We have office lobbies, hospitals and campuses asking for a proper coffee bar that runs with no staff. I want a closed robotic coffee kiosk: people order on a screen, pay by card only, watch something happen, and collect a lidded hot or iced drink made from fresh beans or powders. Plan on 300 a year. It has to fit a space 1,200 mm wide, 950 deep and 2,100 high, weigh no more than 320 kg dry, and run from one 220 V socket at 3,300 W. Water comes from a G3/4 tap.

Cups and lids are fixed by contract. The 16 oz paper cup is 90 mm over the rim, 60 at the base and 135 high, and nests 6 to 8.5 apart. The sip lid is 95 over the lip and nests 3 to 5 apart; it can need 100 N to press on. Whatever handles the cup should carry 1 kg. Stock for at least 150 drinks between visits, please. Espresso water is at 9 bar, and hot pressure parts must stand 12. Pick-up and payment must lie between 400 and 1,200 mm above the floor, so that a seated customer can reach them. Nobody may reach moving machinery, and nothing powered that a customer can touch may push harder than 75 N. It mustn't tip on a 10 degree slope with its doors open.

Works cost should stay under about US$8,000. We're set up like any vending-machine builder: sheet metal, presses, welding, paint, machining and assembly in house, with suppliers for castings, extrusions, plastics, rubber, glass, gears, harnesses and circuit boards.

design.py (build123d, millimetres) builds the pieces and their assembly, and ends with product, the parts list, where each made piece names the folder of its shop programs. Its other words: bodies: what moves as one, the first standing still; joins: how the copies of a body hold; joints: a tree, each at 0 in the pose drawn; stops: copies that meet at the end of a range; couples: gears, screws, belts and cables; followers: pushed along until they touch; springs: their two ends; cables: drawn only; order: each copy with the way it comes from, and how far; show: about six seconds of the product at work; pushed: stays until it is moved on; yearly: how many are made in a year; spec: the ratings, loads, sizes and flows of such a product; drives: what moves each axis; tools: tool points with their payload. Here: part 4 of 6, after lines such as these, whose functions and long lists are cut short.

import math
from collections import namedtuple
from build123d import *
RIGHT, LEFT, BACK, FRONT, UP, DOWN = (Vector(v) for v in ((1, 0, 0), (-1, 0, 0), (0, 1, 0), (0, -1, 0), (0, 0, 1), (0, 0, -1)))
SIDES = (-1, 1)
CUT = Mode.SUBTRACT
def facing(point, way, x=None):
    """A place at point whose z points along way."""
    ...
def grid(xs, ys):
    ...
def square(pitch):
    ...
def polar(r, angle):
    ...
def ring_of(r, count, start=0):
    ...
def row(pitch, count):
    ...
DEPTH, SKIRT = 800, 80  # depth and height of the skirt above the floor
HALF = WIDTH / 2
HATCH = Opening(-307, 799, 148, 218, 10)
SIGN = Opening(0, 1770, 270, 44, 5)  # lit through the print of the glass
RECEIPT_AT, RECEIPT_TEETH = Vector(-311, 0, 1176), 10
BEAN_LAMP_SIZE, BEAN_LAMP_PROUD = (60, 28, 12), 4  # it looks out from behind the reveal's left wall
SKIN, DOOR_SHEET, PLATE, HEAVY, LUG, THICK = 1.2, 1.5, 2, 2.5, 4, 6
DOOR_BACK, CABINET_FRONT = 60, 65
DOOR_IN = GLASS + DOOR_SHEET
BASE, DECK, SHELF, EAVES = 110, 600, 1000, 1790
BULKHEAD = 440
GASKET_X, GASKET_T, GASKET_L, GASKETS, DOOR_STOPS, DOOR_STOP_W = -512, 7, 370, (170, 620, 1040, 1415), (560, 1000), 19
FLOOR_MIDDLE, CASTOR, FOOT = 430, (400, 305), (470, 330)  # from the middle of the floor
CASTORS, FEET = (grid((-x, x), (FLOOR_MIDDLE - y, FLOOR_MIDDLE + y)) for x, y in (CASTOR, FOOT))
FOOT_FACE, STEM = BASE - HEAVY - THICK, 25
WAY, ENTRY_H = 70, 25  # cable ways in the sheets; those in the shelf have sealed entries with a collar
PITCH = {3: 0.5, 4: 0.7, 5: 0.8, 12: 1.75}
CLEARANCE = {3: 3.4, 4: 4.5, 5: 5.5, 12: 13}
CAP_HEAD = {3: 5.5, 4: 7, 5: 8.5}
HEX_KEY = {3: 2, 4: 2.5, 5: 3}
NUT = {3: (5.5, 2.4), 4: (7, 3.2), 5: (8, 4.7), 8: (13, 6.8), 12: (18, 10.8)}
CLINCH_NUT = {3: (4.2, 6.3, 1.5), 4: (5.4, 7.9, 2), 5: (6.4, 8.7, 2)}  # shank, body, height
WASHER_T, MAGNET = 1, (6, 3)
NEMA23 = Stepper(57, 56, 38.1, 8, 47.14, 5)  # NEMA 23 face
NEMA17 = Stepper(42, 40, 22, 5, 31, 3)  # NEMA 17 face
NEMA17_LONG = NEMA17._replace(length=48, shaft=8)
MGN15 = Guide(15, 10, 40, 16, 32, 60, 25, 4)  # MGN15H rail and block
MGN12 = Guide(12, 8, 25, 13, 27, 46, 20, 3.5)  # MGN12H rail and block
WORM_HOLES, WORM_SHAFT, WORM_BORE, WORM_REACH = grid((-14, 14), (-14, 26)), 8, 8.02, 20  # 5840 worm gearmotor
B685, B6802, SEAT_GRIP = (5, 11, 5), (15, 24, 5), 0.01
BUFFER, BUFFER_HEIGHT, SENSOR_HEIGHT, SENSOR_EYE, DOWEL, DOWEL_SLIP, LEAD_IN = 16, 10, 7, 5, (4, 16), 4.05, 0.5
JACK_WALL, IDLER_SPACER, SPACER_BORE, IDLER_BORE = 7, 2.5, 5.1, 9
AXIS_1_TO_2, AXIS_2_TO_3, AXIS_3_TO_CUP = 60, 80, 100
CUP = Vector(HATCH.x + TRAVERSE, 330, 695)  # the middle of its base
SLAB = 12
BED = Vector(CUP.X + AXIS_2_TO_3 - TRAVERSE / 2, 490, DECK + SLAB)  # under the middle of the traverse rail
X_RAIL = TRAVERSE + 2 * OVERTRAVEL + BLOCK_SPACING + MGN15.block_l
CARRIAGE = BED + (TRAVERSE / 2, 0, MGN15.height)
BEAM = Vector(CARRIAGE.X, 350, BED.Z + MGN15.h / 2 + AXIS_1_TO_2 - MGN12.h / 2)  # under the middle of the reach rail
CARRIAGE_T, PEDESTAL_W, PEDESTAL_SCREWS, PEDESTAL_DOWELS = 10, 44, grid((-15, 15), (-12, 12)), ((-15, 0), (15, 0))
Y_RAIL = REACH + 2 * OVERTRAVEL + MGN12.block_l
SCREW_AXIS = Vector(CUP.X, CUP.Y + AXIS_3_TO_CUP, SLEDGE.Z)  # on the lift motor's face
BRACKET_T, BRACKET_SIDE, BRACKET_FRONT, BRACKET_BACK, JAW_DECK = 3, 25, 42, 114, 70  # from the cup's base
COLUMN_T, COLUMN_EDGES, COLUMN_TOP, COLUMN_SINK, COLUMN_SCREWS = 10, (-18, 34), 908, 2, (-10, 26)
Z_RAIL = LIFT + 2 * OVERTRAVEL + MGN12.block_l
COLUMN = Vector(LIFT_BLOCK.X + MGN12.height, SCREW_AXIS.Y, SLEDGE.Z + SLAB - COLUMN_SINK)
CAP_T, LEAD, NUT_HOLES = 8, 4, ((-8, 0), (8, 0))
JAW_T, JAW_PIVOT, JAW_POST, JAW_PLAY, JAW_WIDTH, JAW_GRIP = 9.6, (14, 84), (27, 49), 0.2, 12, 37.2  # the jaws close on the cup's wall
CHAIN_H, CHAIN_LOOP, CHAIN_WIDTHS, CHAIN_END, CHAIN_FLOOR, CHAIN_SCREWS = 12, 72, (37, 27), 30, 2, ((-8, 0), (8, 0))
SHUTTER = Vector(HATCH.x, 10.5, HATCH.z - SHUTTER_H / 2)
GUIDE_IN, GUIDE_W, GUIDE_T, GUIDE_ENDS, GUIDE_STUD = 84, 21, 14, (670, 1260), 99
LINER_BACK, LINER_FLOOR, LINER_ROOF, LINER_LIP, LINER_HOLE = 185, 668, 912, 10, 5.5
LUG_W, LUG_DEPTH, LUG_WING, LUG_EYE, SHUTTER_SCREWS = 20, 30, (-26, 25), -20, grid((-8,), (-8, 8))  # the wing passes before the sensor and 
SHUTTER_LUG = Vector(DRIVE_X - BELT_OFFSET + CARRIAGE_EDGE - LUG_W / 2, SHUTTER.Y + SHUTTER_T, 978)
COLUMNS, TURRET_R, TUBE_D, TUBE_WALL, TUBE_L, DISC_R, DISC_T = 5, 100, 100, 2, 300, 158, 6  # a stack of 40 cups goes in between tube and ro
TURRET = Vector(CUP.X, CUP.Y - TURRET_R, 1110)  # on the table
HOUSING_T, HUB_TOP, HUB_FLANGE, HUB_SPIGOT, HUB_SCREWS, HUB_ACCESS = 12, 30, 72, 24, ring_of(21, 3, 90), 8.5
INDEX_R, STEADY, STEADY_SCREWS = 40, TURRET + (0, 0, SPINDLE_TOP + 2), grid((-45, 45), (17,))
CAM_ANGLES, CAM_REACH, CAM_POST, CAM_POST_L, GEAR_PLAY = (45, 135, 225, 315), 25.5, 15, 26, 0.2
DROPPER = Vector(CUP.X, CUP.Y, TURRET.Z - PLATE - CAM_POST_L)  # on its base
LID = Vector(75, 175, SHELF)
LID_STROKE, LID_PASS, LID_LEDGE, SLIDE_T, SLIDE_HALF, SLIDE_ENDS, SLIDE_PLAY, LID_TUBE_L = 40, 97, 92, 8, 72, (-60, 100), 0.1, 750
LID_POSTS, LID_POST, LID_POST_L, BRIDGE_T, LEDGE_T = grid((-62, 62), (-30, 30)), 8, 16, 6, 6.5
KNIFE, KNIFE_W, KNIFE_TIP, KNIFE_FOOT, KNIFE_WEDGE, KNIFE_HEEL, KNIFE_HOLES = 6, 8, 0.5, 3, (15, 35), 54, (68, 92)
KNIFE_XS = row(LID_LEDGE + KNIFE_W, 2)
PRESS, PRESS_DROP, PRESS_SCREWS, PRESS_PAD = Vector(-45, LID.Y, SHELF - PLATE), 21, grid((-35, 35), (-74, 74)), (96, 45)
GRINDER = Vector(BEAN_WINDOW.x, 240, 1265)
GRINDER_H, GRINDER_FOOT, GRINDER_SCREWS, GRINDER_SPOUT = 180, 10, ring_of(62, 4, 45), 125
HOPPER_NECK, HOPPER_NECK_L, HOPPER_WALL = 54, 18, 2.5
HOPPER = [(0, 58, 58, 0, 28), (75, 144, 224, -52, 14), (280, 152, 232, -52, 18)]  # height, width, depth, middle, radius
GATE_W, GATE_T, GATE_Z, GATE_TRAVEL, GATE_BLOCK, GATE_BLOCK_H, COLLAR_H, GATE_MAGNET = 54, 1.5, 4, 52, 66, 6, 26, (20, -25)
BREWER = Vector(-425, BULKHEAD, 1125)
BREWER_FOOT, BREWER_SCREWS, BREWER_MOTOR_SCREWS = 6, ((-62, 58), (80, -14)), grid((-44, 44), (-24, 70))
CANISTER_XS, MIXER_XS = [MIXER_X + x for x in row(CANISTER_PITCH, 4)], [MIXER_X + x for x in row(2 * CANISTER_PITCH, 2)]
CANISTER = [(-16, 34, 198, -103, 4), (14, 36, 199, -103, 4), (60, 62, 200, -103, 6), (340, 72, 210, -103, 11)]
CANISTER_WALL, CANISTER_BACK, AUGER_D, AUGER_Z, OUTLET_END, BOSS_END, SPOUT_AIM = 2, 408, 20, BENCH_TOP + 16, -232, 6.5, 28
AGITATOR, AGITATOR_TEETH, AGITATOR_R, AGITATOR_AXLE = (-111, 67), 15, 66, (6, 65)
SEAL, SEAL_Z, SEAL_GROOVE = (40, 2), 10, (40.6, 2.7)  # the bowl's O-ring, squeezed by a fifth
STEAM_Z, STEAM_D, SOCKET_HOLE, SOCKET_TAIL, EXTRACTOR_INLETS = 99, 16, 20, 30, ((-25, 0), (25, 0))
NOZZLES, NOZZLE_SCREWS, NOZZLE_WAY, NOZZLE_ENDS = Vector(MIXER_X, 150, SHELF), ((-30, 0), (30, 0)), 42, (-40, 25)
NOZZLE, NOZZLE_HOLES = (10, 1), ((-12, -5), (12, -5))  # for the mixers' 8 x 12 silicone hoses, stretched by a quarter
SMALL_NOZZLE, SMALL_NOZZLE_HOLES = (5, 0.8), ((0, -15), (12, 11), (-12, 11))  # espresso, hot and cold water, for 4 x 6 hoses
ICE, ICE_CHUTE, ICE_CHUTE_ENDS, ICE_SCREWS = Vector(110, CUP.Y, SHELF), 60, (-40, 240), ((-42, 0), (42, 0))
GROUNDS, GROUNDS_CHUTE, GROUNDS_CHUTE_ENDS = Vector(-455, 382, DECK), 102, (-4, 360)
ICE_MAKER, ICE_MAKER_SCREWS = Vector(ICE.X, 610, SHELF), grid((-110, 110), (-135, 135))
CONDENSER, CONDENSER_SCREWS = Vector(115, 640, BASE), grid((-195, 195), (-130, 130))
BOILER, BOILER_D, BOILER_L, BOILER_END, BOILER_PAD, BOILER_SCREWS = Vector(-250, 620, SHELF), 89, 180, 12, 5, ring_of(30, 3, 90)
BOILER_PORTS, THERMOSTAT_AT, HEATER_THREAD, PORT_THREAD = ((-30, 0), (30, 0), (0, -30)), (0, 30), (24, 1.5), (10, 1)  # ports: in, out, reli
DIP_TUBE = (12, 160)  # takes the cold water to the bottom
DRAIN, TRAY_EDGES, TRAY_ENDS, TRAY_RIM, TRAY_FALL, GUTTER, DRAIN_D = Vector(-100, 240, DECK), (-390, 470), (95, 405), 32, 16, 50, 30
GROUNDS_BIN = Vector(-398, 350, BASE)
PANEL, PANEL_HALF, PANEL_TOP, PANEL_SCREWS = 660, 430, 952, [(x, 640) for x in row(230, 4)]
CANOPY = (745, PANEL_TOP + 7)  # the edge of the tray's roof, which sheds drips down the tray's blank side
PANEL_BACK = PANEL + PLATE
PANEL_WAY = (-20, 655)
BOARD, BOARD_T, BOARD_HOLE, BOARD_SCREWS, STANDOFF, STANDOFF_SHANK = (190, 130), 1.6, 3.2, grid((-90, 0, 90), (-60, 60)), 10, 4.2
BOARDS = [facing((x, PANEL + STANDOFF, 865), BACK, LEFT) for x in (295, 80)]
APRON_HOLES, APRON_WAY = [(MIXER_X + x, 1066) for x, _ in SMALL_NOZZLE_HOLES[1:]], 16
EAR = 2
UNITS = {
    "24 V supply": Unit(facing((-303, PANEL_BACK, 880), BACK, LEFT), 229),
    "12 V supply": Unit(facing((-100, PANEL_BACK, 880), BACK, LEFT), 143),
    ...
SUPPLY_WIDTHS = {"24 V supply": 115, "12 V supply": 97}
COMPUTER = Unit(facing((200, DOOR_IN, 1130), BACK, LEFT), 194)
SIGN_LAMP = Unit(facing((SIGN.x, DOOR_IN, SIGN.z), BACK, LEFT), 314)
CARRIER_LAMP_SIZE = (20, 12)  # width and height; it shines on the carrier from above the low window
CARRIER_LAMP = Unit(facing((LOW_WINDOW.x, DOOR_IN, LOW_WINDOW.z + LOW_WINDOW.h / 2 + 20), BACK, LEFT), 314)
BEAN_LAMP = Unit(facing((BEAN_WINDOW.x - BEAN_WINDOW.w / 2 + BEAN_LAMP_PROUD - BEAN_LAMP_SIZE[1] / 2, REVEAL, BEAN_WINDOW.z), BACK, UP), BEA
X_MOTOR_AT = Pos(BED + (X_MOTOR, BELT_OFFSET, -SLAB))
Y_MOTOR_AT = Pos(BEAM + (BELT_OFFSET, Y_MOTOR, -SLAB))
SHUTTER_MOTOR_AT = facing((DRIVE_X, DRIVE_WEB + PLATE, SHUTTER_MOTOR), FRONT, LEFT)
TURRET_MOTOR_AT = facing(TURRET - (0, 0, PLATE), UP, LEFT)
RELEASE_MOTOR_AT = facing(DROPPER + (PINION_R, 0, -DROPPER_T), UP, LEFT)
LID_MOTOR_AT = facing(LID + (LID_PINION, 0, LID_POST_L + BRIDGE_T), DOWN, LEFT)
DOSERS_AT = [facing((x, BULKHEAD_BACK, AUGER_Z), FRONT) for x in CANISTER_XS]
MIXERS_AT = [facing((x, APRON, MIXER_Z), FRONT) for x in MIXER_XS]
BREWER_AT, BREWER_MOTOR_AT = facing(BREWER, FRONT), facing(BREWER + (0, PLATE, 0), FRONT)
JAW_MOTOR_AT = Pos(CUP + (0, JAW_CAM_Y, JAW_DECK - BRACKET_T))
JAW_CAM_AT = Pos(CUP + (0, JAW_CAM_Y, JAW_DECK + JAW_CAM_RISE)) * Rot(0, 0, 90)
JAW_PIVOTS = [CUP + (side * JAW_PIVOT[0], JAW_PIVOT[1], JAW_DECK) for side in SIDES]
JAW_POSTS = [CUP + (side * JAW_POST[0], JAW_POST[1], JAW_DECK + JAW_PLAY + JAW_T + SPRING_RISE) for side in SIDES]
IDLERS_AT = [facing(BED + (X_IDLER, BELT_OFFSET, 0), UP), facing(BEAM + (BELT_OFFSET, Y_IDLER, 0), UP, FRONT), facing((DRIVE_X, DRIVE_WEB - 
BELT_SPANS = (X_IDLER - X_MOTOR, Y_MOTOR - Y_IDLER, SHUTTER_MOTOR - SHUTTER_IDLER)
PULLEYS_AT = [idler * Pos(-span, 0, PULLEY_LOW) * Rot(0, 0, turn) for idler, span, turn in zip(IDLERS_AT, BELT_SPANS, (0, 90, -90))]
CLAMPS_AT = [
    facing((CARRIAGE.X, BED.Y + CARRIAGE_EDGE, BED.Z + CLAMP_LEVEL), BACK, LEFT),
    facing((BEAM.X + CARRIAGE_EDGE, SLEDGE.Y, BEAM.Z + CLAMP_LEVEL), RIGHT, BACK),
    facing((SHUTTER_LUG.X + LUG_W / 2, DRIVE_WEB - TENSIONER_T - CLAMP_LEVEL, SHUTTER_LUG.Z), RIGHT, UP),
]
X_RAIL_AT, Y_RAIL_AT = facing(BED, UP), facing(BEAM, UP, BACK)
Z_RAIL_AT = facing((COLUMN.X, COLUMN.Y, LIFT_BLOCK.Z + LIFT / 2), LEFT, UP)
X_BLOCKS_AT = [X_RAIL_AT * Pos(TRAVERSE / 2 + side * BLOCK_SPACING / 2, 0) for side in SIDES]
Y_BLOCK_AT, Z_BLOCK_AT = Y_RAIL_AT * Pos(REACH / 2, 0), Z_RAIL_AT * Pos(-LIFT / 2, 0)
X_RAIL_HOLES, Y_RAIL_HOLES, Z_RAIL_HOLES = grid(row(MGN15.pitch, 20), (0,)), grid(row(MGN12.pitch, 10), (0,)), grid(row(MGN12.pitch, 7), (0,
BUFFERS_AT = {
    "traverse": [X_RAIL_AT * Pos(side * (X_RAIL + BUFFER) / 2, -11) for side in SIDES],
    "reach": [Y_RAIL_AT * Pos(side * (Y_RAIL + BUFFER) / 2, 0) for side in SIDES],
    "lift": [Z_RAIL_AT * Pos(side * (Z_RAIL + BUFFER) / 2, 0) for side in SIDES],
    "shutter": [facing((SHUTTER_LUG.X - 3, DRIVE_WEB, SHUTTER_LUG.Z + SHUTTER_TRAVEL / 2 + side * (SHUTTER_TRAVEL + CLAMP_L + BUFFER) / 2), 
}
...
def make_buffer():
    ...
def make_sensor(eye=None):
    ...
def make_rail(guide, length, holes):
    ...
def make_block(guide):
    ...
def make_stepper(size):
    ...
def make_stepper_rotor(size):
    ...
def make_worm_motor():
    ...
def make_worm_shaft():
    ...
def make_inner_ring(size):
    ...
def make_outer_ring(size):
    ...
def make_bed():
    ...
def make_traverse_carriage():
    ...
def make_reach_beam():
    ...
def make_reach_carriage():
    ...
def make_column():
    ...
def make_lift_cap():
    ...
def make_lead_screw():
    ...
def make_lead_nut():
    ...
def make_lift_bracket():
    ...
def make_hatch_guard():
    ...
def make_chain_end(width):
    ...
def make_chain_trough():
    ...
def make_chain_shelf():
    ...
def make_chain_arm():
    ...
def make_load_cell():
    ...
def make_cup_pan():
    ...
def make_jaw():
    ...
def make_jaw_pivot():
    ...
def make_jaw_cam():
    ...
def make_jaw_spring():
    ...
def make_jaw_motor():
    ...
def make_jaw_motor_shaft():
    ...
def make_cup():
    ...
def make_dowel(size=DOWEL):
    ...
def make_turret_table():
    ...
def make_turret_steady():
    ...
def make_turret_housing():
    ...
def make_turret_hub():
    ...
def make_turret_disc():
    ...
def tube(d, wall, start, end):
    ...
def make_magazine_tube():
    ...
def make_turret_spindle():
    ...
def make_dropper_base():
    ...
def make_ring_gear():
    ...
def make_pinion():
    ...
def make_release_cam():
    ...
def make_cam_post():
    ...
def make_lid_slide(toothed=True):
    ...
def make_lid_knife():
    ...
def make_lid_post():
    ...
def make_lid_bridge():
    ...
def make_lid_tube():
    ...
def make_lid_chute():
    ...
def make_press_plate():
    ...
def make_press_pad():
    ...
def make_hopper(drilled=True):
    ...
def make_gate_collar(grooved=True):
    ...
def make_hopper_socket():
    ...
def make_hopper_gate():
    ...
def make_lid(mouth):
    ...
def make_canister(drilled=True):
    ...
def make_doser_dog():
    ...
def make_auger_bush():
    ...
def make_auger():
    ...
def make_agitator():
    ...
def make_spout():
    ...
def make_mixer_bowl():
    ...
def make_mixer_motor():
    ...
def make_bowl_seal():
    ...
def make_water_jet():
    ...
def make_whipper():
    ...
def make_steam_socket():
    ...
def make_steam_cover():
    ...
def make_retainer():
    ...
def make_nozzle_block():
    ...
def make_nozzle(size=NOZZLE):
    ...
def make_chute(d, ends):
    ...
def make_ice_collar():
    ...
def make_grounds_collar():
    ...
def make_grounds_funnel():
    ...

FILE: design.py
def make_drip_tray():
    (left, right), rim, high = TRAY_EDGES, DECK + TRAY_RIM, DECK + TRAY_FALL
    with BuildPart() as tray:  # it falls from both ends to a gutter with the drain
        fold("Y", [(left, rim), (left, high), *((x, DECK) for x in about(DRAIN.X, GUTTER)), (right, high), (right, rim)], SKIN, *TRAY_ENDS, 2 * SKIN)
        rounds("Z", [(DRAIN.X, DRAIN.Y)], DRAIN_D + 0.2, DECK, DECK + SKIN, CUT)
    return tray.part


def make_drip_tray_side():
    with BuildPart() as side:  # seam-welded to the tray from rim to rim; the tray stands on it
        pad("Y", TRAY_EDGES, (0, TRAY_RIM), 0, SKIN)
    return side.part


def make_drain():
    with BuildPart() as spigot:
        tube(DRAIN_D, 1.5, -10, SKIN)
    return spigot.part


def make_boiler_shell():
    with BuildPart() as shell:
        tube(BOILER_D, 2, 0, BOILER_L)
    return shell.part


def boiler_end():
    """From its outer face at z = 0, with a spigot for the shell."""
    spigot = BOILER_D - 4.2
    turned([(0, 0), (BOILER_D - 1, 0), (BOILER_D, 0.5), (BOILER_D, BOILER_END), (spigot, BOILER_END), (spigot, BOILER_END + 2.5), (spigot - 1, BOILER_END + 3), (0, BOILER_END + 3)])


def make_boiler_bottom():
    with BuildPart() as end:
        boiler_end()
        screw_holes(BOILER_FOOT, tapped=("boiler",))
    return end.part


def make_boiler_lid():
    with BuildPart() as end:
        boiler_end()
        rounds("Z", MIDDLE, HEATER_THREAD[0], 0, BOILER_END + 3, CUT)
        rounds("Z", BOILER_PORTS, PORT_THREAD[0], 0, BOILER_END + 3, CUT)
        rounds("Z", [THERMOSTAT_AT], 4, 0, 7, CUT)
        rounds("Z", [THERMOSTAT_AT], 4 - PITCH[4], 7, 9, CUT)
    return end.part


def make_dip_tube():
    with BuildPart() as pipe:
        tube(DIP_TUBE[0], 1, -DIP_TUBE[1], 0)
    return pipe.part


def make_relief_valve():
    with BuildPart() as valve:
        turned([(0, -9), (PORT_THREAD[0], -9), (PORT_THREAD[0], 0), (12, 0), (12, 32), (6, 32), (6, 42), (0, 42)])
        hexagon(13, 0, 7)
    return valve.part


def make_boiler_pad():
    with BuildPart() as disc:
        rounds("Z", MIDDLE, BOILER_D, 0, BOILER_PAD)
        rounds("Z", BOILER_SCREWS, CLEARANCE[5], 0, BOILER_PAD, CUT)
    return disc.part


def make_boiler_jacket():
    with BuildPart() as jacket:
        tube(BOILER_D + 24, 13, 0, BOILER_L + 2 * BOILER_END)
    return jacket.part


def make_heater():
    with BuildPart() as heater:
        turned([(0, -175), (19, -175), (19, -12), (HEATER_THREAD[0], -12), (HEATER_THREAD[0], 0), (22, 0), (22, 30), (0, 30)])
        hexagon(30, 0, 10)
    return heater.part


def make_boiler_fitting():
    with BuildPart() as fitting:
        turned([(0, -9), (PORT_THREAD[0], -9), (PORT_THREAD[0], 0), (11, 0), (11, 20), (0, 20)])
        hexagon(13, 0, 7)
        rounds("Z", MIDDLE, 6, -9, 20, CUT)
    return fitting.part


def make_thermostat():
    with BuildPart() as thermostat:
        turned([(0, -5), (4, -5), (4, 0), (16, 0), (16, 13), (4, 13), (4, 17), (0, 17)])
    return thermostat.part


def make_grinder():
    with BuildPart() as grinder:
        rounds("Z", GRINDER_SCREWS, 16, 0, GRINDER_FOOT)  # rubber mounts
        pad("Z", about(0, 104), about(0, 104), GRINDER_FOOT - 4, GRINDER_FOOT, 8)
        turned([(0, 8), (98, 8), (98, 120), (110, 124), (110, 165), (0, 165)])
        gear(96, 165, GRINDER_H)  # burr adjustment ring
        rounds("X", [(52, 172)], 12, -22, 22)  # and its worm
        prism("X", [(50, 160), (GRINDER_SPOUT + 15, 70), (GRINDER_SPOUT + 15, 2), (GRINDER_SPOUT - 15, 2), (GRINDER_SPOUT - 15, 60), (50, 126)], -15, 15)
        prism("X", [(50, 156), (GRINDER_SPOUT + 13, 69), (GRINDER_SPOUT + 13, 2), (GRINDER_SPOUT - 13, 2), (GRINDER_SPOUT - 13, 61), (50, 130)], -13, 13, CUT)
        seat(HOPPER_NECK, GRINDER_H, 40)
        rounds("Z", GRINDER_SCREWS, CLEARANCE[4], 0, GRINDER_FOOT, CUT)
    return grinder.part


def make_brewer():
    funnel = GRINDER.X - BREWER.X, BULKHEAD - GRINDER.Y - GRINDER_SPOUT
    with BuildPart() as brewer:
        for low in (0, 86):  # frame halves
            rounds("Z", MIDDLE, 140, low, low + 14)
            slot((0, 0), (-22, 92), 40, low, low + 14, Mode.ADD)
            slot((-17, 71), (-22, 92), 12, low, low + 14)
            rounds("Z", [(-20, -52)], 46, low, low + 14)
        slot(*BREWER_SCREWS, 20, 0, BREWER_FOOT, Mode.ADD)
        rounds("Z", ring_of(58, 4, 20), 12, 14, 86)  # ties
        rounds("Y", [(0, 50)], 52, 14, 66)  # chamber
        pad("Z", (-30, 30), (26, 50), 14, 86, 4)
        rounds("Y", [(-10, 50)], 38, 72, 104)  # upper piston
        rounds("Z", [(-22, 92)], 12, 0, 100)
        turned([(0, 50), (22, 50), (24, 100), (50, 132), (0, 132)], at=Plane((funnel[0], 0, funnel[1]), RIGHT, BACK))
        turned([(0, 52), (18, 52), (20, 101), (46, 132), (0, 132)], CUT, Plane((funnel[0], 0, funnel[1]), RIGHT, BACK))
        rounds("Z", MIDDLE, 18.2, 0, 100, CUT)
        rounds("Z", BREWER_SCREWS, CLEARANCE[4], 0, BREWER_FOOT, CUT)
        rounds("Z", BREWER_MOTOR_SCREWS, 9, 0, 5, CUT)
    return brewer.part


def make_brewer_crank():
    with BuildPart() as crank:
        turned([(0, 1), (18, 1), (18, 14.3), (24, 14.3), (24, 18), (18, 18), (18, 100.3), (0, 100.3)])
        gear(124, 100.3, 108)
        slot((0, 0), polar(44, 105), 24, 108, 114, Mode.ADD)
        rounds("Z", [polar(44, 105)], 12, 114, 122)
        flatted(10.05, 1, 20, CUT)
        turned([(0, 1), (14, 1), (8, 4), (0, 4)], CUT)  # lead-in; the motor's cam switch stops the flat at the same angle each time
    return crank.part


def make_brewer_motor():
    with BuildPart() as motor:
        pad("Z", (-52, 52), (-32, 78), -4, 0, 6)
        pad("Z", (-36, 36), (-32, 78), -36, -4, 10)
        rounds("Z", [(0, 50)], 44, -110, -36)
        turned([(0, -24.1), (40.4, -24.1), (40.4, -9.9), (10.06, -9.9), (10.06, 0), (0, 0)], CUT)
        rounds("Z", BREWER_MOTOR_SCREWS, CLEARANCE[4], -4, 0, CUT)
    return motor.part


def make_brewer_shaft():
    with BuildPart() as shaft:
        turned([(0, -24), (40, -24), (40, -10), (10, -10), (10, 2), (0, 2)])
        flatted(10, 2, 20)
        turned([(8, 20), (12, 18), (12, 20)], CUT)  # lead-in
    return shaft.part


def make_ice_maker():
    spout = ICE.Y - ICE_MAKER.Y
    with BuildPart() as unit:
        pad("Z", (-122, 122), (-145, 145), 0, 4, 6)
        pad("Z", (-95, 95), (-110, 110), 4, 90, 10)  # auger reducer
        rounds("Z", [(0, 70)], 80, 90, 200)  # its motor
        rounds("Z", [(0, -30)], 110, 90, 330)  # lagged freezing tube
        pad("Z", (-100, 100), (-130, 110), 330, 540, 40)  # foamed store
        prism("X", [(-125, 420), (spout - 22, 300), (spout - 22, 245), (spout + 22, 245), (spout + 22, 280), (-125, 355)], -20, 20)
        prism("X", [(-125, 416), (spout - 20, 299), (spout - 20, 245), (spout + 20, 245), (spout + 20, 281), (-125, 359)], -18, 18, CUT)
        rounds("Z", ICE_MAKER_SCREWS, CLEARANCE[5], 0, 4, CUT)
    return unit.part


def make_condenser():
    with BuildPart() as unit:
        pad("Z", (-205, 205), (-150, 150), 0, 4, 6)
        turned([(0, 4), (150, 4), (165, 30), (165, 150), (130, 190), (60, 205), (0, 207)], at=Plane((-90, -50, 0)))  # compressor
        pad("Z", (-170, 170), (85, 145), 4, 290, 4)  # coil
        rounds("Y", [(50, 150)], 240, 45, 85)  # fan shroud
        rounds("Y", [(50, 150)], 80, -10, 45)
        rounds("Z", CONDENSER_SCREWS, CLEARANCE[5], 0, 4, CUT)
    return unit.part


def make_waste_bucket():
    with BuildPart() as bucket:
        turned([(0, 0), (260, 0), (292, 304), (300, 304), (300, 310), (288, 310), (256, 2.5), (0, 2.5)])
    return bucket.part


def make_grounds_bin():
    rows = [(0, 190, 270, 0, 20), (420, 220, 300, 0, 24)]
    with BuildPart() as box:
        tub(rows)
        tub([(2.5, *rows[0][1:]), rows[1]], 2.5, CUT)
    return box.part


def make_castor():
    top = FOOT_FACE
    with BuildPart() as castor:
        rounds("X", [(0, 37.5)], 75, -14, 14)
        prism("X", [(-10, 28, 8), (14, 28, 8), (24, top - 12), (-24, top - 12)], -19, 19)
        turned([(0, top - 12), (54, top - 12), (54, top), (12, top), (12, top + STEM), (0, top + STEM)])
    return castor.part


def make_foot():
    top = FOOT_FACE
    with BuildPart() as foot:
        turned([(0, 0), (56, 0), (56, 8), (22, 20), (12, 20), (12, top + STEM), (0, top + STEM)])
        hexagon(NUT[12][0], top - NUT[12][1], top)
    return foot.part


def make_grommet(way, collar=3):
    with BuildPart() as grommet:
        turned([(way - 8, collar), (way + 6, collar), (way + 6, 0), (way, 0), (way, -PLATE), (way + 1.2, -PLATE), (way - 2, -6), (way - 8, -6)])
    return grommet.part


# ================================================================ electrics and water
def make_panel():
    with BuildPart() as panel:
        fold("X", [(PANEL - 32, DECK), (PANEL_BACK, DECK), (PANEL_BACK, PANEL_TOP), CANOPY], PLATE, 5 - PANEL_HALF, PANEL_HALF - 5)
        fold("Z", [(-PANEL_HALF, PANEL + 30), (-PANEL_HALF, PANEL), (PANEL_HALF, PANEL), (PANEL_HALF, PANEL + 30)], PLATE, DECK + 5, PANEL_TOP - 5)
        rounds("Y", [PANEL_WAY], WAY, PANEL, PANEL_BACK, CUT)
        screw_holes(clear=("panel",), pressed=PRESSED["Electrical tray-1"])
    return panel.part


def make_board():
    with BuildPart() as board:
        pad("Z", about(0, BOARD[0]), about(0, BOARD[1]), 0, BOARD_T)
        rounds("Z", BOARD_SCREWS, BOARD_HOLE, 0, BOARD_T, CUT)
    return board.part


def cased(unit, width, height, r=3):
    """The case of a bought unit between its two ears."""
    pad("Z", about(0, unit.span + 12), about(0, min(width, 16)), 0, EAR, 3)
    rounds("Z", ears(unit), CLEARANCE[4], 0, EAR, CUT)
    pad("Z", about(0, unit.span - 14), about(0, width), 0, height, r)


def make_supply(name):
    unit, width = UNITS[name], SUPPLY_WIDTHS[name]
    with BuildPart() as supply:
        cased(unit, width, 30, 1)
        pad("Z", about(0, 76), (-width / 2, 14 - width / 2), 18, 30, mode=CUT)  # terminal strip
        for x in row(9, 7):
            slot((x, -8), (x, width / 2 - 12), 4, 27, 30)
    return supply.part


def make_switchgear(unit, width, height):
    with BuildPart() as gear_:
        cased(unit, width, height - 16)
        pad("Z", about(0, unit.span / 2), about(0, width), height - 16, height, 2)
    return gear_.part


def make_driver():
    with BuildPart() as driver:
        cased(UNITS["lift driver"], 74, 34, 2)
        pad("Z", (-45, 45), (37, 46), 10, 24)  # plug-in terminals
    return driver.part


def make_computer():
    with BuildPart() as computer:
        cased(COMPUTER, 120, 36, 8)
        for x in row(14, 11):
            slot((x, -45), (x, 45), 6, 33, 36)
    return computer.part


def make_sign_lamp():
    with BuildPart() as lamp:
        cased(SIGN_LAMP, SIGN.h + 12, 22)
    return lamp.part


def make_bean_lamp():
    with BuildPart() as lamp:
        cased(BEAN_LAMP, *BEAN_LAMP_SIZE[1:], 6)
    return lamp.part


def make_carrier_lamp():
    with BuildPart() as lamp:
        cased(CARRIER_LAMP, *CARRIER_LAMP_SIZE)
    return lamp.part


def make_air_break():
    with BuildPart() as tank:
        cased(UNITS["air break"], 190, 90, 12)
        rounds("Y", [(-30, 45), (30, 45)], 12, -110, -95)
    return tank.part


def make_flow_meter():
    with BuildPart() as meter:
        cased(UNITS["flow meter"], 44, 30, 20)
        rounds("Y", [(0, 18)], 10, -34, 34)
    return meter.part


def make_valve_block():
    with BuildPart() as block:
        cased(UNITS["valve block"], 30, 26)
        rounds("Z", grid(row(34, 4), (0,)), 28, 26, 66)  # solenoids
    return block.part


def make_cold_valve():
    with BuildPart() as valve:
        cased(UNITS["cold valve"], 30, 26)
        rounds("Z", MIDDLE, 28, 26, 60)  # solenoid
    return valve.part


def make_extractor():
    with BuildPart() as blower:
        cased(UNITS["extractor"], 80, 60, 12)
        rounds("Z", EXTRACTOR_INLETS, STEAM_D, -20, 0)
        rounds("Z", EXTRACTOR_INLETS, STEAM_D - 3, -20, 0, CUT)
    return blower.part


def make_probe():
    with BuildPart() as probe:
        cased(UNITS["leak sensor"], 22, 14)
    return probe.part


def make_fan():
    with BuildPart() as fan:
        cased(UNITS["fan"], 120, 25, 6)
        for x, y in ring_of(36, 6):
            rounds("Z", [(x, y)], 33, 0, 25, CUT)  # between the blades
    return fan.part


def make_pump():
    with BuildPart() as pump:
        cased(UNITS["pump"], 90, 12)
        rounds("Y", [(0, 42)], 64, -20, 66)
        pad("Y", about(0, 44), (20, 64), -62, -20, 8)
    return pump.part


def make_water_filter():
    with BuildPart() as cartridge:
        cased(UNITS["water filter"], 110, 30, 50)
        turned([(0, 30), (104, 30), (104, 330), (70, 350), (70, 390), (0, 390)])
    return cartridge.part


def make_inlet_valve():
    with BuildPart() as valve:
        cased(UNITS["inlet valve"], 36, 50, 10)
        rounds("Y", [(0, 32)], 30, 18, 50)  # coil
        tube(26.4, 5, -16, 0)  # G3/4 for the supply hose
    return valve.part


def make_power_inlet():
    with BuildPart() as inlet:
        cased(UNITS["power inlet"], 54, 45)
        pad("Z", (-48, -24), (-15, 15), -6, 0, 2)  # main switch
        rounds("Z", [(-4, -10), (-4, 10)], 15, -9, 0)  # fuse holders
        turned([(11, 0), (26, 0), (26, -8), (20, -20), (11, -20)], at=Plane((32, 0, 0)))  # cord gland
    return inlet.part


def make_door_switch():
    unit = UNITS["door switch"]
    with BuildPart() as switch:
        cased(unit, 22, 24)
        rounds("X", [(-6, 14)], 4, 0, unit.place.position.Y - DOOR_BACK)  # plunger, pressed in by the door
    return switch.part


# ================================================================ fasteners
def make_fastener(kind, d, length):
    tip = [(0, -length), (0.77 * d, -length), (d, 0.12 * d - length)]
    with BuildPart() as part:
        if kind in (HEX, NYLOC):
            flats, high = NUT[d]
            hexagon(flats, 0, high)
            if kind == NYLOC:
                turned([(0, high), (0.94 * flats, high), (0.8 * flats, 1.25 * d), (0, 1.25 * d)])
            rounds("Z", MIDDLE, d, 0, 2 * d, CUT)
        elif kind == CLINCH:
            shank, body, high = CLINCH_NUT[d]
            turned([(d, -0.9), (shank, -0.9), (shank, 0), (body, 0), (body, high), (d, high)])
        elif kind == KNURLED:
            turned([(d, 0), (2 * d, 0), (2 * d, 1.3 * d), (4 * d, 1.3 * d), (4 * d, 2.3 * d), (d, 2.3 * d)])
        elif kind in (WASHER, WIDE):
            outside = d * (3 if kind == WIDE else 2)
            tube(outside, (outside - d - 0.3) / 2, 0, WASHER_T)
        elif kind == BOLT:
            turned([*tip, (d, 0), (0, 0)])
            hexagon(NUT[d][0], 0, 0.7 * d)
        elif kind == PILLAR:
            tube(STANDOFF_SHANK, (STANDOFF_SHANK - d) / 2, 0, length)
        elif kind == STUD:
            turned([(0, 0), (d, 0), (d, length - 0.12 * d), (0.77 * d, length), (0, length)])
        else:
            head = {CAP: [(d, 0), (CAP_HEAD[d], 0), (CAP_HEAD[d], 0.9 * d), (0.9 * CAP_HEAD[d], d)],
                    BUTTON: [(d, 0), (1.9 * d, 0), (1.9 * d, 0.08 * d), (1.55 * d, 0.33 * d), (0.77 * d, 0.55 * d)],
                    SUNK: [(d, -0.62 * d), (2.24 * d, 0)], GRUB: [(d, 0)]}[kind]
            top = head[-1][1]
            turned([*tip, *head, (0, top)])
            hexagon(d / 2 if kind == GRUB else HEX_KEY[d], top - 0.35 * d, top, CUT)
    return part.part


def fasteners(name):
    f = next(f for f in FIXINGS.values() if fastener_name(f) == name)
    part = make_fastener(f.kind, f.d, f.length)
    return [place * part for place in places_of(name)]


CANISTERS_AT = [Pos(x, CANISTER_BACK, AUGER_Z) for x in CANISTER_XS]
SPOUTS_AT = [place * Pos(0, OUTLET_END, 0) * Rot(0, SPOUT_AIM * (1 if k % 2 else -1), 0) for k, place in enumerate(CANISTERS_AT)]
AGITATORS_AT = [place * facing((0, *AGITATOR), LEFT, DOWN) for place in CANISTERS_AT]
HOPPER_AT = COLLAR_AT * Pos(0, 0, COLLAR_H)
LINER_AT = Pos(HATCH.x, 0, (LINER_FLOOR + LINER_ROOF) / 2)
JAW_AT = Pos(CUP + (0, 0, JAW_DECK + JAW_PLAY + JAW_T / 2))
IDLER_BEARINGS_AT = [place * Pos(0, 0, IDLER_SPACER + k * B685[2]) for place in IDLERS_AT for k in (0, 1)]
TURRET_BEARINGS_AT = [Pos(TURRET + (0, 0, HOUSING_T - k * B6802[2])) for k in (2, 1)]
LIFT_BEARING_AT = Pos(SCREW_AXIS.X, SCREW_AXIS.Y, COLUMN_TOP + CAP_T - B685[2])
BOILER_PORTS_AT = [Pos(BOILER_TOP + (x, y, 0)) for x, y in BOILER_PORTS]

if __name__ == "__main__":
    side_wall, rear_cover, gasket, castor, foot, grommet = make_side_wall(), make_rear_cover(), make_gasket(), make_castor(), make_foot(), make_grommet(WAY)
    hinge_lug, hinge_pin, door_lug, hinge_bush, lock, lock_hook = make_hinge_lug(), make_hinge_pin(), make_door_lug(), make_hinge_bush(), make_lock(), make_lock_hook()
    guide, liner, reveal, buffer, sensor, dowel = make_shutter_guide(), make_liner_half(), make_reveal_half(), make_buffer(), make_sensor("top"), make_dowel()
    pulley, idler, spacer, tensioner, anvil, clamp = make_pulley(WORM_SHAFT), make_idler(), make_idler_spacer(), make_tensioner(), make_belt_anvil(), make_belt_clamp()
    idler_inner, idler_outer, turret_inner, turret_outer = make_inner_ring(B685), make_outer_ring(B685), make_inner_ring(B6802), make_outer_ring(B6802)
    big_block, small_block, worm_motor, worm_shaft = make_block(MGN15), make_block(MGN12), make_worm_motor(), make_worm_shaft()
    jaw, jaw_pivot, disc, magazine, pinion, cam, cam_post, lid_post = make_jaw(), make_jaw_pivot(), make_turret_disc(), make_magazine_tube(), make_pinion(), make_release_cam(), make_cam_post(), make_lid_post()
    canister, canister_lid, auger, spout, nozzle = make_canister(), make_lid(CANISTER[-1]), make_auger(), make_spout(), make_nozzle()
    mixer_motor, whipper, bowl, fitting, driver, board = make_mixer_motor(), make_whipper(), make_mixer_bowl(), make_boiler_fitting(), make_driver(), make_board()
    foot_plate, keeper, eye, tie_mount, seal, jet = make_foot_plate(), make_keeper(), make_eye(), make_tie_mount(), make_bowl_seal(), make_water_jet()
    entry, end_sensor, magnet, light_grid, knife, probe = make_grommet(WAY, ENTRY_H), make_sensor("end"), make_magnet(), make_light_grid(), make_lid_knife(), make_probe()
    auger_bush, dog, agitator, axle, socket, small_nozzle = make_auger_bush(), make_doser_dog(), make_agitator(), make_dowel(AGITATOR_AXLE), make_steam_socket(), make_nozzle(SMALL_NOZZLE)
    hose_grommet, tray_side, wide_end, narrow_end = make_grommet(APRON_WAY), make_drip_tray_side(), make_chain_end(CHAIN_WIDTHS[0]), make_chain_end(CHAIN_WIDTHS[1])
    assembly = Compound(children=[
        HERE * make_base(),  # Base-1
        *[Pos(0, FLOOR_MIDDLE, FOOT_FACE + THICK / 2) * Rot(x, y, 0) * foot_plate for x, y in grid((0, 180), (0, 180))],  # Foot plate
        Pos(-HALF, 0, (EAVES + SKIRT) / 2) * side_wall,  # Side wall-1
        Pos(HALF, 0, (EAVES + SKIRT) / 2) * Rot(0, 180, 0) * side_wall,  # Side wall-2
        HERE * make_roof(),  # Roof-1
        HERE * make_lock_post(),  # Lock post-1
        HERE * make_hinge_post(),  # Hinge post-1
        HERE * make_deck(),  # Deck-1
        HERE * make_shelf(),  # Shelf-1
        HERE * make_bulkhead(),  # Bulkhead-1
        HERE * make_bench(),  # Canister bench-1
        HERE * make_grinder_shelf(),  # Grinder shelf-1
        HERE * make_rear_frame(),  # Rear frame-1
        Pos(UNITS["power inlet"].place.position) * make_inlet_hood(),  # Inlet hood-1
        *[place * rear_cover for place in COVERS_AT],  # Rear cover

        *[Pos(GASKET_X, 0, z) * gasket for z in GASKETS],  # Door gasket
        *[Pos(-HALF, 0, z) * make_door_stop() for z in DOOR_STOPS],  # Door stop
        *[Pos(x, y) * castor for x, y in CASTORS],  # Castor
        *[Pos(x, y) * foot for x, y in FEET],  # Levelling foot
        *[place * grommet for place in GROMMETS_AT],  # Grommet
        *[place * entry for place in ENTRIES_AT],  # Cable entry
        *[place * hose_grommet for place in HOSE_GROMMETS_AT],  # Hose grommet
        *[place * hinge_lug for place in HINGES_AT],  # Hinge lug
        *[place * hinge_pin for place in HINGES_AT],  # Hinge pin
        *[place * keeper for place in KEEPERS_AT],  # Keeper washer
        *[tag.place * eye for tag in STAYS.values()],  # Stay eye
        *[tag.place * eye for tag in EARTHS.values()],  # Earth terminal
        *[place * tie_mount for place in TIES_AT.values()],  # Tie mount
        *[place * Pos(0, 0, LUG) * hinge_bush for place in HINGES_AT],  # Hinge bush
        *[place * Pos(0, 0, LUG + 1) * door_lug for place in HINGES_AT],  # Door lug
        HERE * make_lower_door(),  # Lower door-1
        HERE * make_upper_door(),  # Upper door-1
        HERE * make_door_head(),  # Door head-1
        HERE * make_lower_glass(),  # Lower glass-1
        HERE * make_middle_glass(),  # Middle glass-1
        HERE * make_upper_glass(),  # Upper glass-1
        HERE * make_low_pane(),  # Low pane-1
        HERE * make_bean_pane(),  # Bean pane-1
        HERE * make_window_mask(),  # Window mask-1
        *[REVEAL_AT * Rot(0, turn, 0) * reveal for turn in (0, 180)],  # Reveal half
        BEAN_LAMP.place * make_bean_lamp(),  # Bean lamp-1
        CARRIER_LAMP.place * make_carrier_lamp(),  # Carrier lamp-1
        Pos(RECEIPT_AT) * make_receipt_plate(),  # Receipt plate-1
        HERE * make_hatch_frame(),  # Hatch frame-1
        SCREEN_AT * make_screen(),  # Touch screen-1
        TERMINAL_AT * make_terminal(),  # Card terminal-1
        TERMINAL_AT * make_terminal_display(),  # Terminal display-1
        COMPUTER.place * make_computer(),  # Computer-1
        SIGN_LAMP.place * make_sign_lamp(),  # Sign lamp-1
        *[place * lock for place in LOCKS_AT],  # Lock
        *[place * lock_hook for place in LOCKS_AT],  # Lock hook
        Pos(SHUTTER) * make_shutter(),  # Shutter-1
        Pos(SHUTTER) * make_shutter_edge(),  # Shutter edge-1
        *[Pos(HATCH.x + side * GUIDE_IN, DOOR_IN + GUIDE_T / 2) * Rot(0, 0, 90 - 90 * side) * guide for side in SIDES],  # Shutter guide
        Pos(SHUTTER_LUG) * make_shutter_lug(),  # Shutter lug-1
        facing(SHUTTER_LUG + (LUG_EYE, LUG_WING[1], -SENSOR_EYE), FRONT) * magnet,  # Magnet-1
        HERE * make_drive_plate(),  # Shutter drive plate-1
        *[LINER_AT * Rot(0, turn, 0) * liner for turn in (0, 180)],  # Hatch liner half
        HERE * make_hatch_baffle(),  # Hatch baffle-1
        *[LINER_AT * Rot(0, turn, 0) * light_grid for turn in (0, 180)],  # Light grid
        SHUTTER_MOTOR_AT * worm_motor,  # Shutter gearmotor-1
        SHUTTER_MOTOR_AT * worm_shaft,  # Shutter motor shaft-1
        *[place * pulley for place in PULLEYS_AT[::2]],  # Pulley
        PULLEYS_AT[1] * make_pulley(NEMA17.shaft),  # Reach pulley-1
        *[place * idler for place in IDLERS_AT],  # Idler
        *[place * idler_inner for place in IDLER_BEARINGS_AT],  # Idler bearing inner ring
        *[place * idler_outer for place in IDLER_BEARINGS_AT],  # Idler bearing outer ring
        *[place * Pos(0, 0, z) * spacer for place in IDLERS_AT for z in (0, IDLER_SPACER + 2 * B685[2])],  # Idler spacer
        *[place * tensioner for place in IDLERS_AT[:2]],  # Tensioner
        IDLERS_AT[2] * make_shutter_tensioner(),  # Shutter tensioner-1
        IDLERS_AT[0] * make_belt(BELT_SPANS[0]),  # Traverse belt-1
        IDLERS_AT[1] * make_belt(BELT_SPANS[1]),  # Reach belt-1
        IDLERS_AT[2] * make_belt(BELT_SPANS[2]),  # Shutter belt-1
        *[place * anvil for place in CLAMPS_AT],  # Belt anvil
        *[place * clamp for place in CLAMPS_AT],  # Belt clamp
        *[place * buffer for places in BUFFERS_AT.values() for place in places],  # Buffer
        *[place * sensor for places in SENSORS_AT.values() for place in places],  # Sensor
        *[place * end_sensor for places in END_SENSORS_AT.values() for place in places],  # End sensor
        INTERLOCKS_AT["shutter"][0] * make_sensor(),  # Interlock-1
        Pos(BED) * make_bed(),  # Traverse bed-1
        X_RAIL_AT * make_rail(MGN15, X_RAIL, X_RAIL_HOLES),  # Traverse rail-1
        *[place * big_block for place in X_BLOCKS_AT],  # Traverse block
        X_MOTOR_AT * make_stepper(NEMA23),  # Traverse stepper-1
        X_MOTOR_AT * make_stepper_rotor(NEMA23),  # Traverse rotor-1
        Pos(CARRIAGE) * make_traverse_carriage(),  # Traverse carriage-1
        *[Pos(CARRIAGE.X + x, CARRIAGE.Y + y, BEAM.Z - SLAB - DOWEL[1] / 2) * dowel for x, y in PEDESTAL_DOWELS],  # Dowel
        Pos(BEAM) * make_reach_beam(),  # Reach beam-1
        Y_RAIL_AT * make_rail(MGN12, Y_RAIL, Y_RAIL_HOLES),  # Reach rail-1
        Y_BLOCK_AT * small_block,  # Reach block-1
        Y_MOTOR_AT * make_stepper(NEMA17),  # Reach stepper-1
        Y_MOTOR_AT * make_stepper_rotor(NEMA17),  # Reach rotor-1
        Pos(SCREW_AXIS) * make_reach_carriage(),  # Reach carriage-1
        Pos(COLUMN) * make_column(),  # Lift column-1
        Z_RAIL_AT * make_rail(MGN12, Z_RAIL, Z_RAIL_HOLES),  # Lift rail-1
        Z_BLOCK_AT * small_block,  # Lift block-1
        Pos(SCREW_AXIS) * make_stepper(NEMA17_LONG),  # Lift stepper-1
        Pos(SCREW_AXIS) * make_lead_screw(),  # Lead screw-1
        Pos(CUP + (0, AXIS_3_TO_CUP, JAW_DECK - BRACKET_T)) * make_lead_nut(),  # Lead nut-1
        Pos(SCREW_AXIS.X, SCREW_AXIS.Y, COLUMN_TOP) * make_lift_cap(),  # Lift cap-1
        LIFT_BEARING_AT * idler_inner,  # Lift bearing inner ring-1
        LIFT_BEARING_AT * idler_outer,  # Lift bearing outer ring-1
        Pos(CUP) * make_lift_bracket(),  # Lift bracket-1
        Pos(CUP) * make_hatch_guard(),  # Hatch guard-1
        HERE * make_chain_trough(),  # Chain trough-1
        HERE * make_chain_shelf(),  # Chain shelf-1
        HERE * make_chain_arm(),  # Chain arm-1
        *[CHAIN_ENDS_AT[key] * wide_end for key in ("deck", "beam")],  # Traverse chain end
        *[CHAIN_ENDS_AT[key] * narrow_end for key in ("shelf", "arm")],  # Reach chain end
        Pos(CUP) * make_load_cell(),  # Load cell-1
        Pos(CUP) * make_cup_pan(),  # Cup pan-1
        JAW_MOTOR_AT * make_jaw_motor(),  # Jaw gearmotor-1
        JAW_MOTOR_AT * Rot(0, 0, 90) * make_jaw_motor_shaft(),  # Jaw motor shaft-1
        JAW_CAM_AT * make_jaw_cam(),  # Jaw cam-1
        *[JAW_AT * Rot(0, turn, 0) * jaw for turn in (180, 0)],  # Jaw
        *[Pos(point) * jaw_pivot for point in JAW_PIVOTS],  # Jaw pivot
        facing(JAW_POSTS[0] + (1.5, 0, 0), RIGHT) * make_jaw_spring(),  # Jaw spring-1
        Pos(CUP) * make_cup(),  # Cup-1
        Pos(TURRET) * make_turret_table(),  # Turret table-1
        Pos(TURRET) * make_turret_housing(),  # Turret housing-1
        *[place * turret_inner for place in TURRET_BEARINGS_AT],  # Turret bearing inner ring
        *[place * turret_outer for place in TURRET_BEARINGS_AT],  # Turret bearing outer ring
        TURRET_MOTOR_AT * worm_motor,  # Turret gearmotor-1
        TURRET_MOTOR_AT * worm_shaft,  # Turret motor shaft-1
        Pos(TURRET) * make_turret_hub(),  # Turret hub-1
        *[Pos(TURRET + (0, 0, HUB_TOP + z)) * disc for z in (0, TUBE_L - DISC_T)],  # Turret disc
        *[Pos(TURRET + (x, y, HUB_TOP)) * magazine for x, y in ring_of(TURRET_R, COLUMNS, 90)],  # Magazine tube
        Pos(TURRET) * make_turret_spindle(),  # Turret spindle-1
        Pos(LID + (0, 0, SLIDE_T + KNIFE + 0.6)) * make_lid_tube(),  # Lid tube-1
        Pos(DROPPER) * make_dropper_base(),  # Dropper base-1
        Pos(DROPPER + (0, 0, GEAR_PLAY)) * make_ring_gear(),  # Ring gear-1
        *[place * cam for place in CAMS_AT],  # Release cam
        *[place * Pos(0, 0, -GEAR_PLAY) * cam_post for place in CAMS_AT],  # Cam post
        Pos(STEADY - (0, 0, CAM_POST_L)) * cam_post,  # Cam post-5
        Pos(STEADY) * make_turret_steady(),  # Turret steady-1
        RELEASE_MOTOR_AT * worm_motor,  # Release gearmotor-1
        RELEASE_MOTOR_AT * worm_shaft,  # Release motor shaft-1
        *[place * pinion for place in PINIONS_AT],  # Pinion
        Pos(LID + (0, 0, SLIDE_PLAY)) * make_lid_slide(),  # Lid slide-1
        *[Pos(LID + (x, 0, SLIDE_PLAY + SLIDE_T)) * knife for x in KNIFE_XS],  # Lid knife
        *[Pos(LID + (x, y, 0)) * lid_post for x, y in LID_POSTS],  # Lid post
        Pos(LID) * make_lid_bridge(),  # Lid bridge-1
        LID_MOTOR_AT * worm_motor,  # Lid gearmotor-1
        LID_MOTOR_AT * worm_shaft,  # Lid motor shaft-1
        Pos(LID - (0, 0, PLATE)) * make_lid_chute(),  # Lid chute-1
        Pos(PRESS) * make_press_plate(),  # Lid press plate-1
        Pos(PRESS - (0, 0, PRESS_DROP)) * make_press_pad(),  # Press pad-1
        Pos(GRINDER) * make_grinder(),  # Grinder-1
        COLLAR_AT * make_gate_collar(),  # Gate collar-1
        COLLAR_AT * make_hopper_socket(),  # Hopper socket-1
        GATE_AT * make_hopper_gate(),  # Hopper gate-1
        GATE_AT * Pos(*GATE_MAGNET, -MAGNET[1] - 0.2) * magnet,  # Magnet-2
        HOPPER_AT * make_hopper(),  # Bean hopper-1
        HOPPER_AT * Pos(0, 0, HOPPER[-1][0]) * make_lid(HOPPER[-1]),  # Hopper lid-1
        BREWER_AT * make_brewer(),  # Brewer frame-1
        BREWER_AT * make_brewer_crank(),  # Brewer crank-1
        BREWER_MOTOR_AT * make_brewer_motor(),  # Brewer gearmotor-1
        BREWER_MOTOR_AT * make_brewer_shaft(),  # Brewer motor shaft-1
        *[place * canister for place in CANISTERS_AT],  # Canister
        *[place * Pos(0, 0, CANISTER[-1][0]) * canister_lid for place in CANISTERS_AT],  # Canister lid
        *[place * spout for place in SPOUTS_AT],  # Spout
        *[place * auger for place in DOSERS_AT],  # Auger
        *[place * auger_bush for place in DOSERS_AT],  # Auger bush
        *[place * dog for place in DOSERS_AT],  # Doser dog
        *[place * agitator for place in AGITATORS_AT],  # Agitator wheel
        *[place * Pos(0, 0, -AGITATOR_AXLE[1] / 2) * axle for place in AGITATORS_AT],  # Agitator axle
        *[place * worm_motor for place in DOSERS_AT],  # Doser gearmotor
        *[place * worm_shaft for place in DOSERS_AT],  # Doser motor shaft
        HERE * make_retainer(),  # Canister retainer-1
        *[place * mixer_motor for place in MIXERS_AT],  # Mixer motor
        *[place * whipper for place in MIXERS_AT],  # Whipper
        *[place * Pos(0, 0, SEAL_Z) * seal for place in MIXERS_AT],  # Bowl seal
        *[place * jet for place in JETS_AT],  # Water jet
        *[place * bowl for place in MIXERS_AT],  # Mixer bowl
        *[place * socket for place in SOCKETS_AT],  # Steam socket
        HERE * make_steam_cover(),  # Steam cover-1
        Pos(NOZZLES) * make_nozzle_block(),  # Nozzle block-1
        *[Pos(NOZZLES + (x, y, 0)) * nozzle for x, y in NOZZLE_HOLES],  # Nozzle
        *[Pos(NOZZLES + (x, y, 0)) * small_nozzle for x, y in SMALL_NOZZLE_HOLES],  # Small nozzle
        Pos(ICE) * make_chute(ICE_CHUTE, ICE_CHUTE_ENDS),  # Ice chute-1
        Pos(ICE) * make_ice_collar(),  # Ice chute collar-1
        Pos(GROUNDS) * make_chute(GROUNDS_CHUTE, GROUNDS_CHUTE_ENDS),  # Grounds chute-1
        Pos(GROUNDS) * make_grounds_collar(),  # Grounds chute collar-1
        CATCH_AT * make_grounds_funnel(),  # Grounds funnel-1
        HERE * make_drip_tray(),  # Drip tray-1
        *[Pos(0, y, DECK) * tray_side for y in (TRAY_ENDS[0] - SKIN, TRAY_ENDS[1])],  # Drip tray side
        Pos(DRAIN) * make_drain(),  # Drain spigot-1
        Pos(DRAIN.X, DRAIN.Y, BASE) * make_waste_bucket(),  # Waste bucket-1
        Pos(GROUNDS_BIN) * make_grounds_bin(),  # Grounds bin-1
        Pos(ICE_MAKER) * make_ice_maker(),  # Ice maker-1
        Pos(CONDENSER) * make_condenser(),  # Condensing unit-1
        Pos(BOILER) * make_boiler_pad(),  # Boiler pad-1
        Pos(BOILER_FOOT) * make_boiler_bottom(),  # Boiler bottom-1
        Pos(BOILER_FOOT + (0, 0, BOILER_END)) * make_boiler_shell(),  # Boiler shell-1
        facing(BOILER_TOP, DOWN, LEFT) * make_boiler_lid(),  # Boiler lid-1
        Pos(BOILER_FOOT) * make_boiler_jacket(),  # Boiler jacket-1
        Pos(BOILER_TOP) * make_heater(),  # Heater-1
        *[place * fitting for place in BOILER_PORTS_AT[:2]],  # Boiler fitting
        BOILER_PORTS_AT[2] * make_relief_valve(),  # Relief valve-1
        BOILER_PORTS_AT[0] * Pos(0, 0, -BOILER_END - 3) * make_dip_tube(),  # Dip tube-1
        Pos(BOILER_TOP + (*THERMOSTAT_AT, 0)) * make_thermostat(),  # Thermostat-1
        UNITS["pump"].place * make_pump(),  # Pump-1
        UNITS["air break"].place * make_air_break(),  # Air break-1
        UNITS["flow meter"].place * make_flow_meter(),  # Flow meter-1
        UNITS["valve block"].place * make_valve_block(),  # Valve block-1
        UNITS["cold valve"].place * make_cold_valve(),  # Cold valve-1
        UNITS["extractor"].place * make_extractor(),  # Extractor-1
        UNITS["leak sensor"].place * probe,  # Leak sensor-1
        UNITS["waste sensor"].place * probe,  # Waste sensor-1
        UNITS["water filter"].place * make_water_filter(),  # Water filter-1
        UNITS["inlet valve"].place * make_inlet_valve(),  # Inlet valve-1
        UNITS["fan"].place * make_fan(),  # Exhaust fan-1
        UNITS["power inlet"].place * make_power_inlet(),  # Power inlet-1
        UNITS["door switch"].place * make_door_switch(),  # Door switch-1
        HERE * make_panel(),  # Electrical tray-1
        UNITS["24 V supply"].place * make_supply("24 V supply"),  # Drive supply-1
        UNITS["12 V supply"].place * make_supply("12 V supply"),  # Computer supply-1
        UNITS["breaker"].place * make_switchgear(UNITS["breaker"], 36, 72),  # Leakage breaker-1
        UNITS["noise filter"].place * make_switchgear(UNITS["noise filter"], 50, 40),  # Noise filter-1
        UNITS["contactor"].place * make_switchgear(UNITS["contactor"], 45, 78),  # Contactor-1
        UNITS["boiler relay"].place * make_switchgear(UNITS["boiler relay"], 48, 70),  # Boiler relay-1
        UNITS["terminals"].place * make_switchgear(UNITS["terminals"], 42, 44),  # Terminal block-1
        *[UNITS[f"{axis} driver"].place * driver for axis in ("traverse", "reach", "lift")],  # Stepper driver
        BOARDS[0] * board,  # Motion board-1
        BOARDS[1] * board,  # Drink board-1
        *fasteners("Button screw M3x6"),  # Button screw M3x6
        *fasteners("Button screw M3x8"),  # Button screw M3x8
        *fasteners("Button screw M3x12"),  # Button screw M3x12
        *fasteners("Button screw M3x20"),  # Button screw M3x20
        *fasteners("Button screw M4x6"),  # Button screw M4x6
        *fasteners("Button screw M4x8"),  # Button screw M4x8
        *fasteners("Button screw M4x10"),  # Button screw M4x10
        *fasteners("Button screw M4x12"),  # Button screw M4x12
        *fasteners("Button screw M4x16"),  # Button screw M4x16
        *fasteners("Button screw M4x20"),  # Button screw M4x20
        *fasteners("Button screw M4x25"),  # Button screw M4x25
        *fasteners("Button screw M4x35"),  # Button screw M4x35
        *fasteners("Cap screw M3x10"),  # Cap screw M3x10
        *fasteners("Cap screw M3x12"),  # Cap screw M3x12
        *fasteners("Cap screw M3x16"),  # Cap screw M3x16
        *fasteners("Cap screw M5x10"),  # Cap screw M5x10
        *fasteners("Cap screw M5x12"),  # Cap screw M5x12
        *fasteners("Cap screw M5x16"),  # Cap screw M5x16
        *fasteners("Cap screw M5x20"),  # Cap screw M5x20
        *fasteners("Clinch nut M3"),  # Clinch nut M3
        *fasteners("Clinch nut M4"),  # Clinch nut M4
        *fasteners("Clinch nut M5"),  # Clinch nut M5
        *fasteners("Countersunk screw M4x12"),  # Countersunk screw M4x12
        *fasteners("Countersunk screw M4x16"),  # Countersunk screw M4x16
        *fasteners("Hexagon screw M4x16"),  # Hexagon screw M4x16
        *fasteners("Knurled nut M4"),  # Knurled nut M4
        *fasteners("Lock nut M4"),  # Lock nut M4
        *fasteners("Lock nut M5"),  # Lock nut M5
        *fasteners("Nut M3"),  # Nut M3
        *fasteners("Nut M4"),  # Nut M4
        *fasteners("Nut M8"),  # Nut M8
        *fasteners("Nut M12"),  # Nut M12
        *fasteners("Set screw M3x4"),  # Set screw M3x4
        *fasteners("Set screw M4x5"),  # Set screw M4x5
        *fasteners("Standoff M3x10"),  # Standoff M3x10
        *fasteners("Stud M4x10"),  # Stud M4x10
        *fasteners("Stud M4x15"),  # Stud M4x15
        *fasteners("Stud M4x25"),  # Stud M4x25
        *fasteners("Stud M4x38"),  # Stud M4x38
        *fasteners("Washer M5"),  # Washer M5
        *fasteners("Wide washer M4"),  # Wide washer M4
    ])


# ================================================================ the product
def of(name, *numbers):
    return [f"{name}-{n}" for n in numbers]


def each(name, count):
    return of(name, *range(1, count + 1))


def one(*names):
    return [f"{name}-1" for name in names]


def screws(key):
    """The copies of a fixing."""
    keys, name = list(FIXINGS), fastener_name(FIXINGS[key])
    before = sum(len(FIXINGS[k].points) for k in keys[:keys.index(key)] if fastener_name(FIXINGS[k]) == name)
    return of(name, *range(before + 1, before + 1 + len(FIXINGS[key].points)))


def counted(name, table, key):
    keys = list(table)
    before = sum(len(table[k]) for k in keys[:keys.index(key)])
    return of(name, *range(before + 1, before + 1 + len(table[key])))


def made(name, material, finish, **more):
    return {name: {"folder": name.lower().replace(" ", "_"), "material": material, "finish": finish, **more}}


def bought(name, what, finish, grams, material="steel", **more):
    return {name: {"bought": what, "finish": finish, "material": material, "grams": grams, **more}}


def tapped(d, points, top, bottom, pitch=None, male=False):
    return [{"male": male, "d": d, "pitch": pitch or PITCH[d], "from": [x, y, top], "to": [x, y, bottom]} for x, y in points]

def gearmotor(case, shaft, what):
    what = f"5840 worm DC gear motor 24 V, {what}"
    return {**bought(case, what, "zinc steel", 330, threads=tapped(4, WORM_HOLES, 0, -8)), **bought(shaft, what, "steel", 40)}


def stepper(case, rotor, what, size, grams, **more):
    return {**bought(case, what, "black paint", grams[0], threads=tapped(size.screw, square(size.holes), 0, -7)), **bought(rotor, what, "steel", grams[1], **more)}


def rail(axis, name, guide, length, grams):
    what = f"linear guide {name}, rail {length} long"
    return {**bought(f"{axis} rail", what, "stainless steel", grams[0]),
            **bought(f"{axis} block", what, "stainless steel", grams[1], threads=tapped(3, square(guide.holes), guide.height, guide.height - guide.depth))}


def bearing(name, size):
    return {f"{name} bearing {ring} ring": {"bought": f"BEARING {size}"} for ring in ("inner", "outer")}


STEEL, GALVANISED, STAINLESS, ALUMINIUM, ACETAL = "steel DC01", "galvanised steel DX51D", "stainless steel 304", "aluminium 6061-T6", "acetal (POM)"
WHITE, GLOSS, DARK, ANODISED = "#e6e1d8 paint", "#ebe6dc plastic", "#06070b plastic", "aluminium"
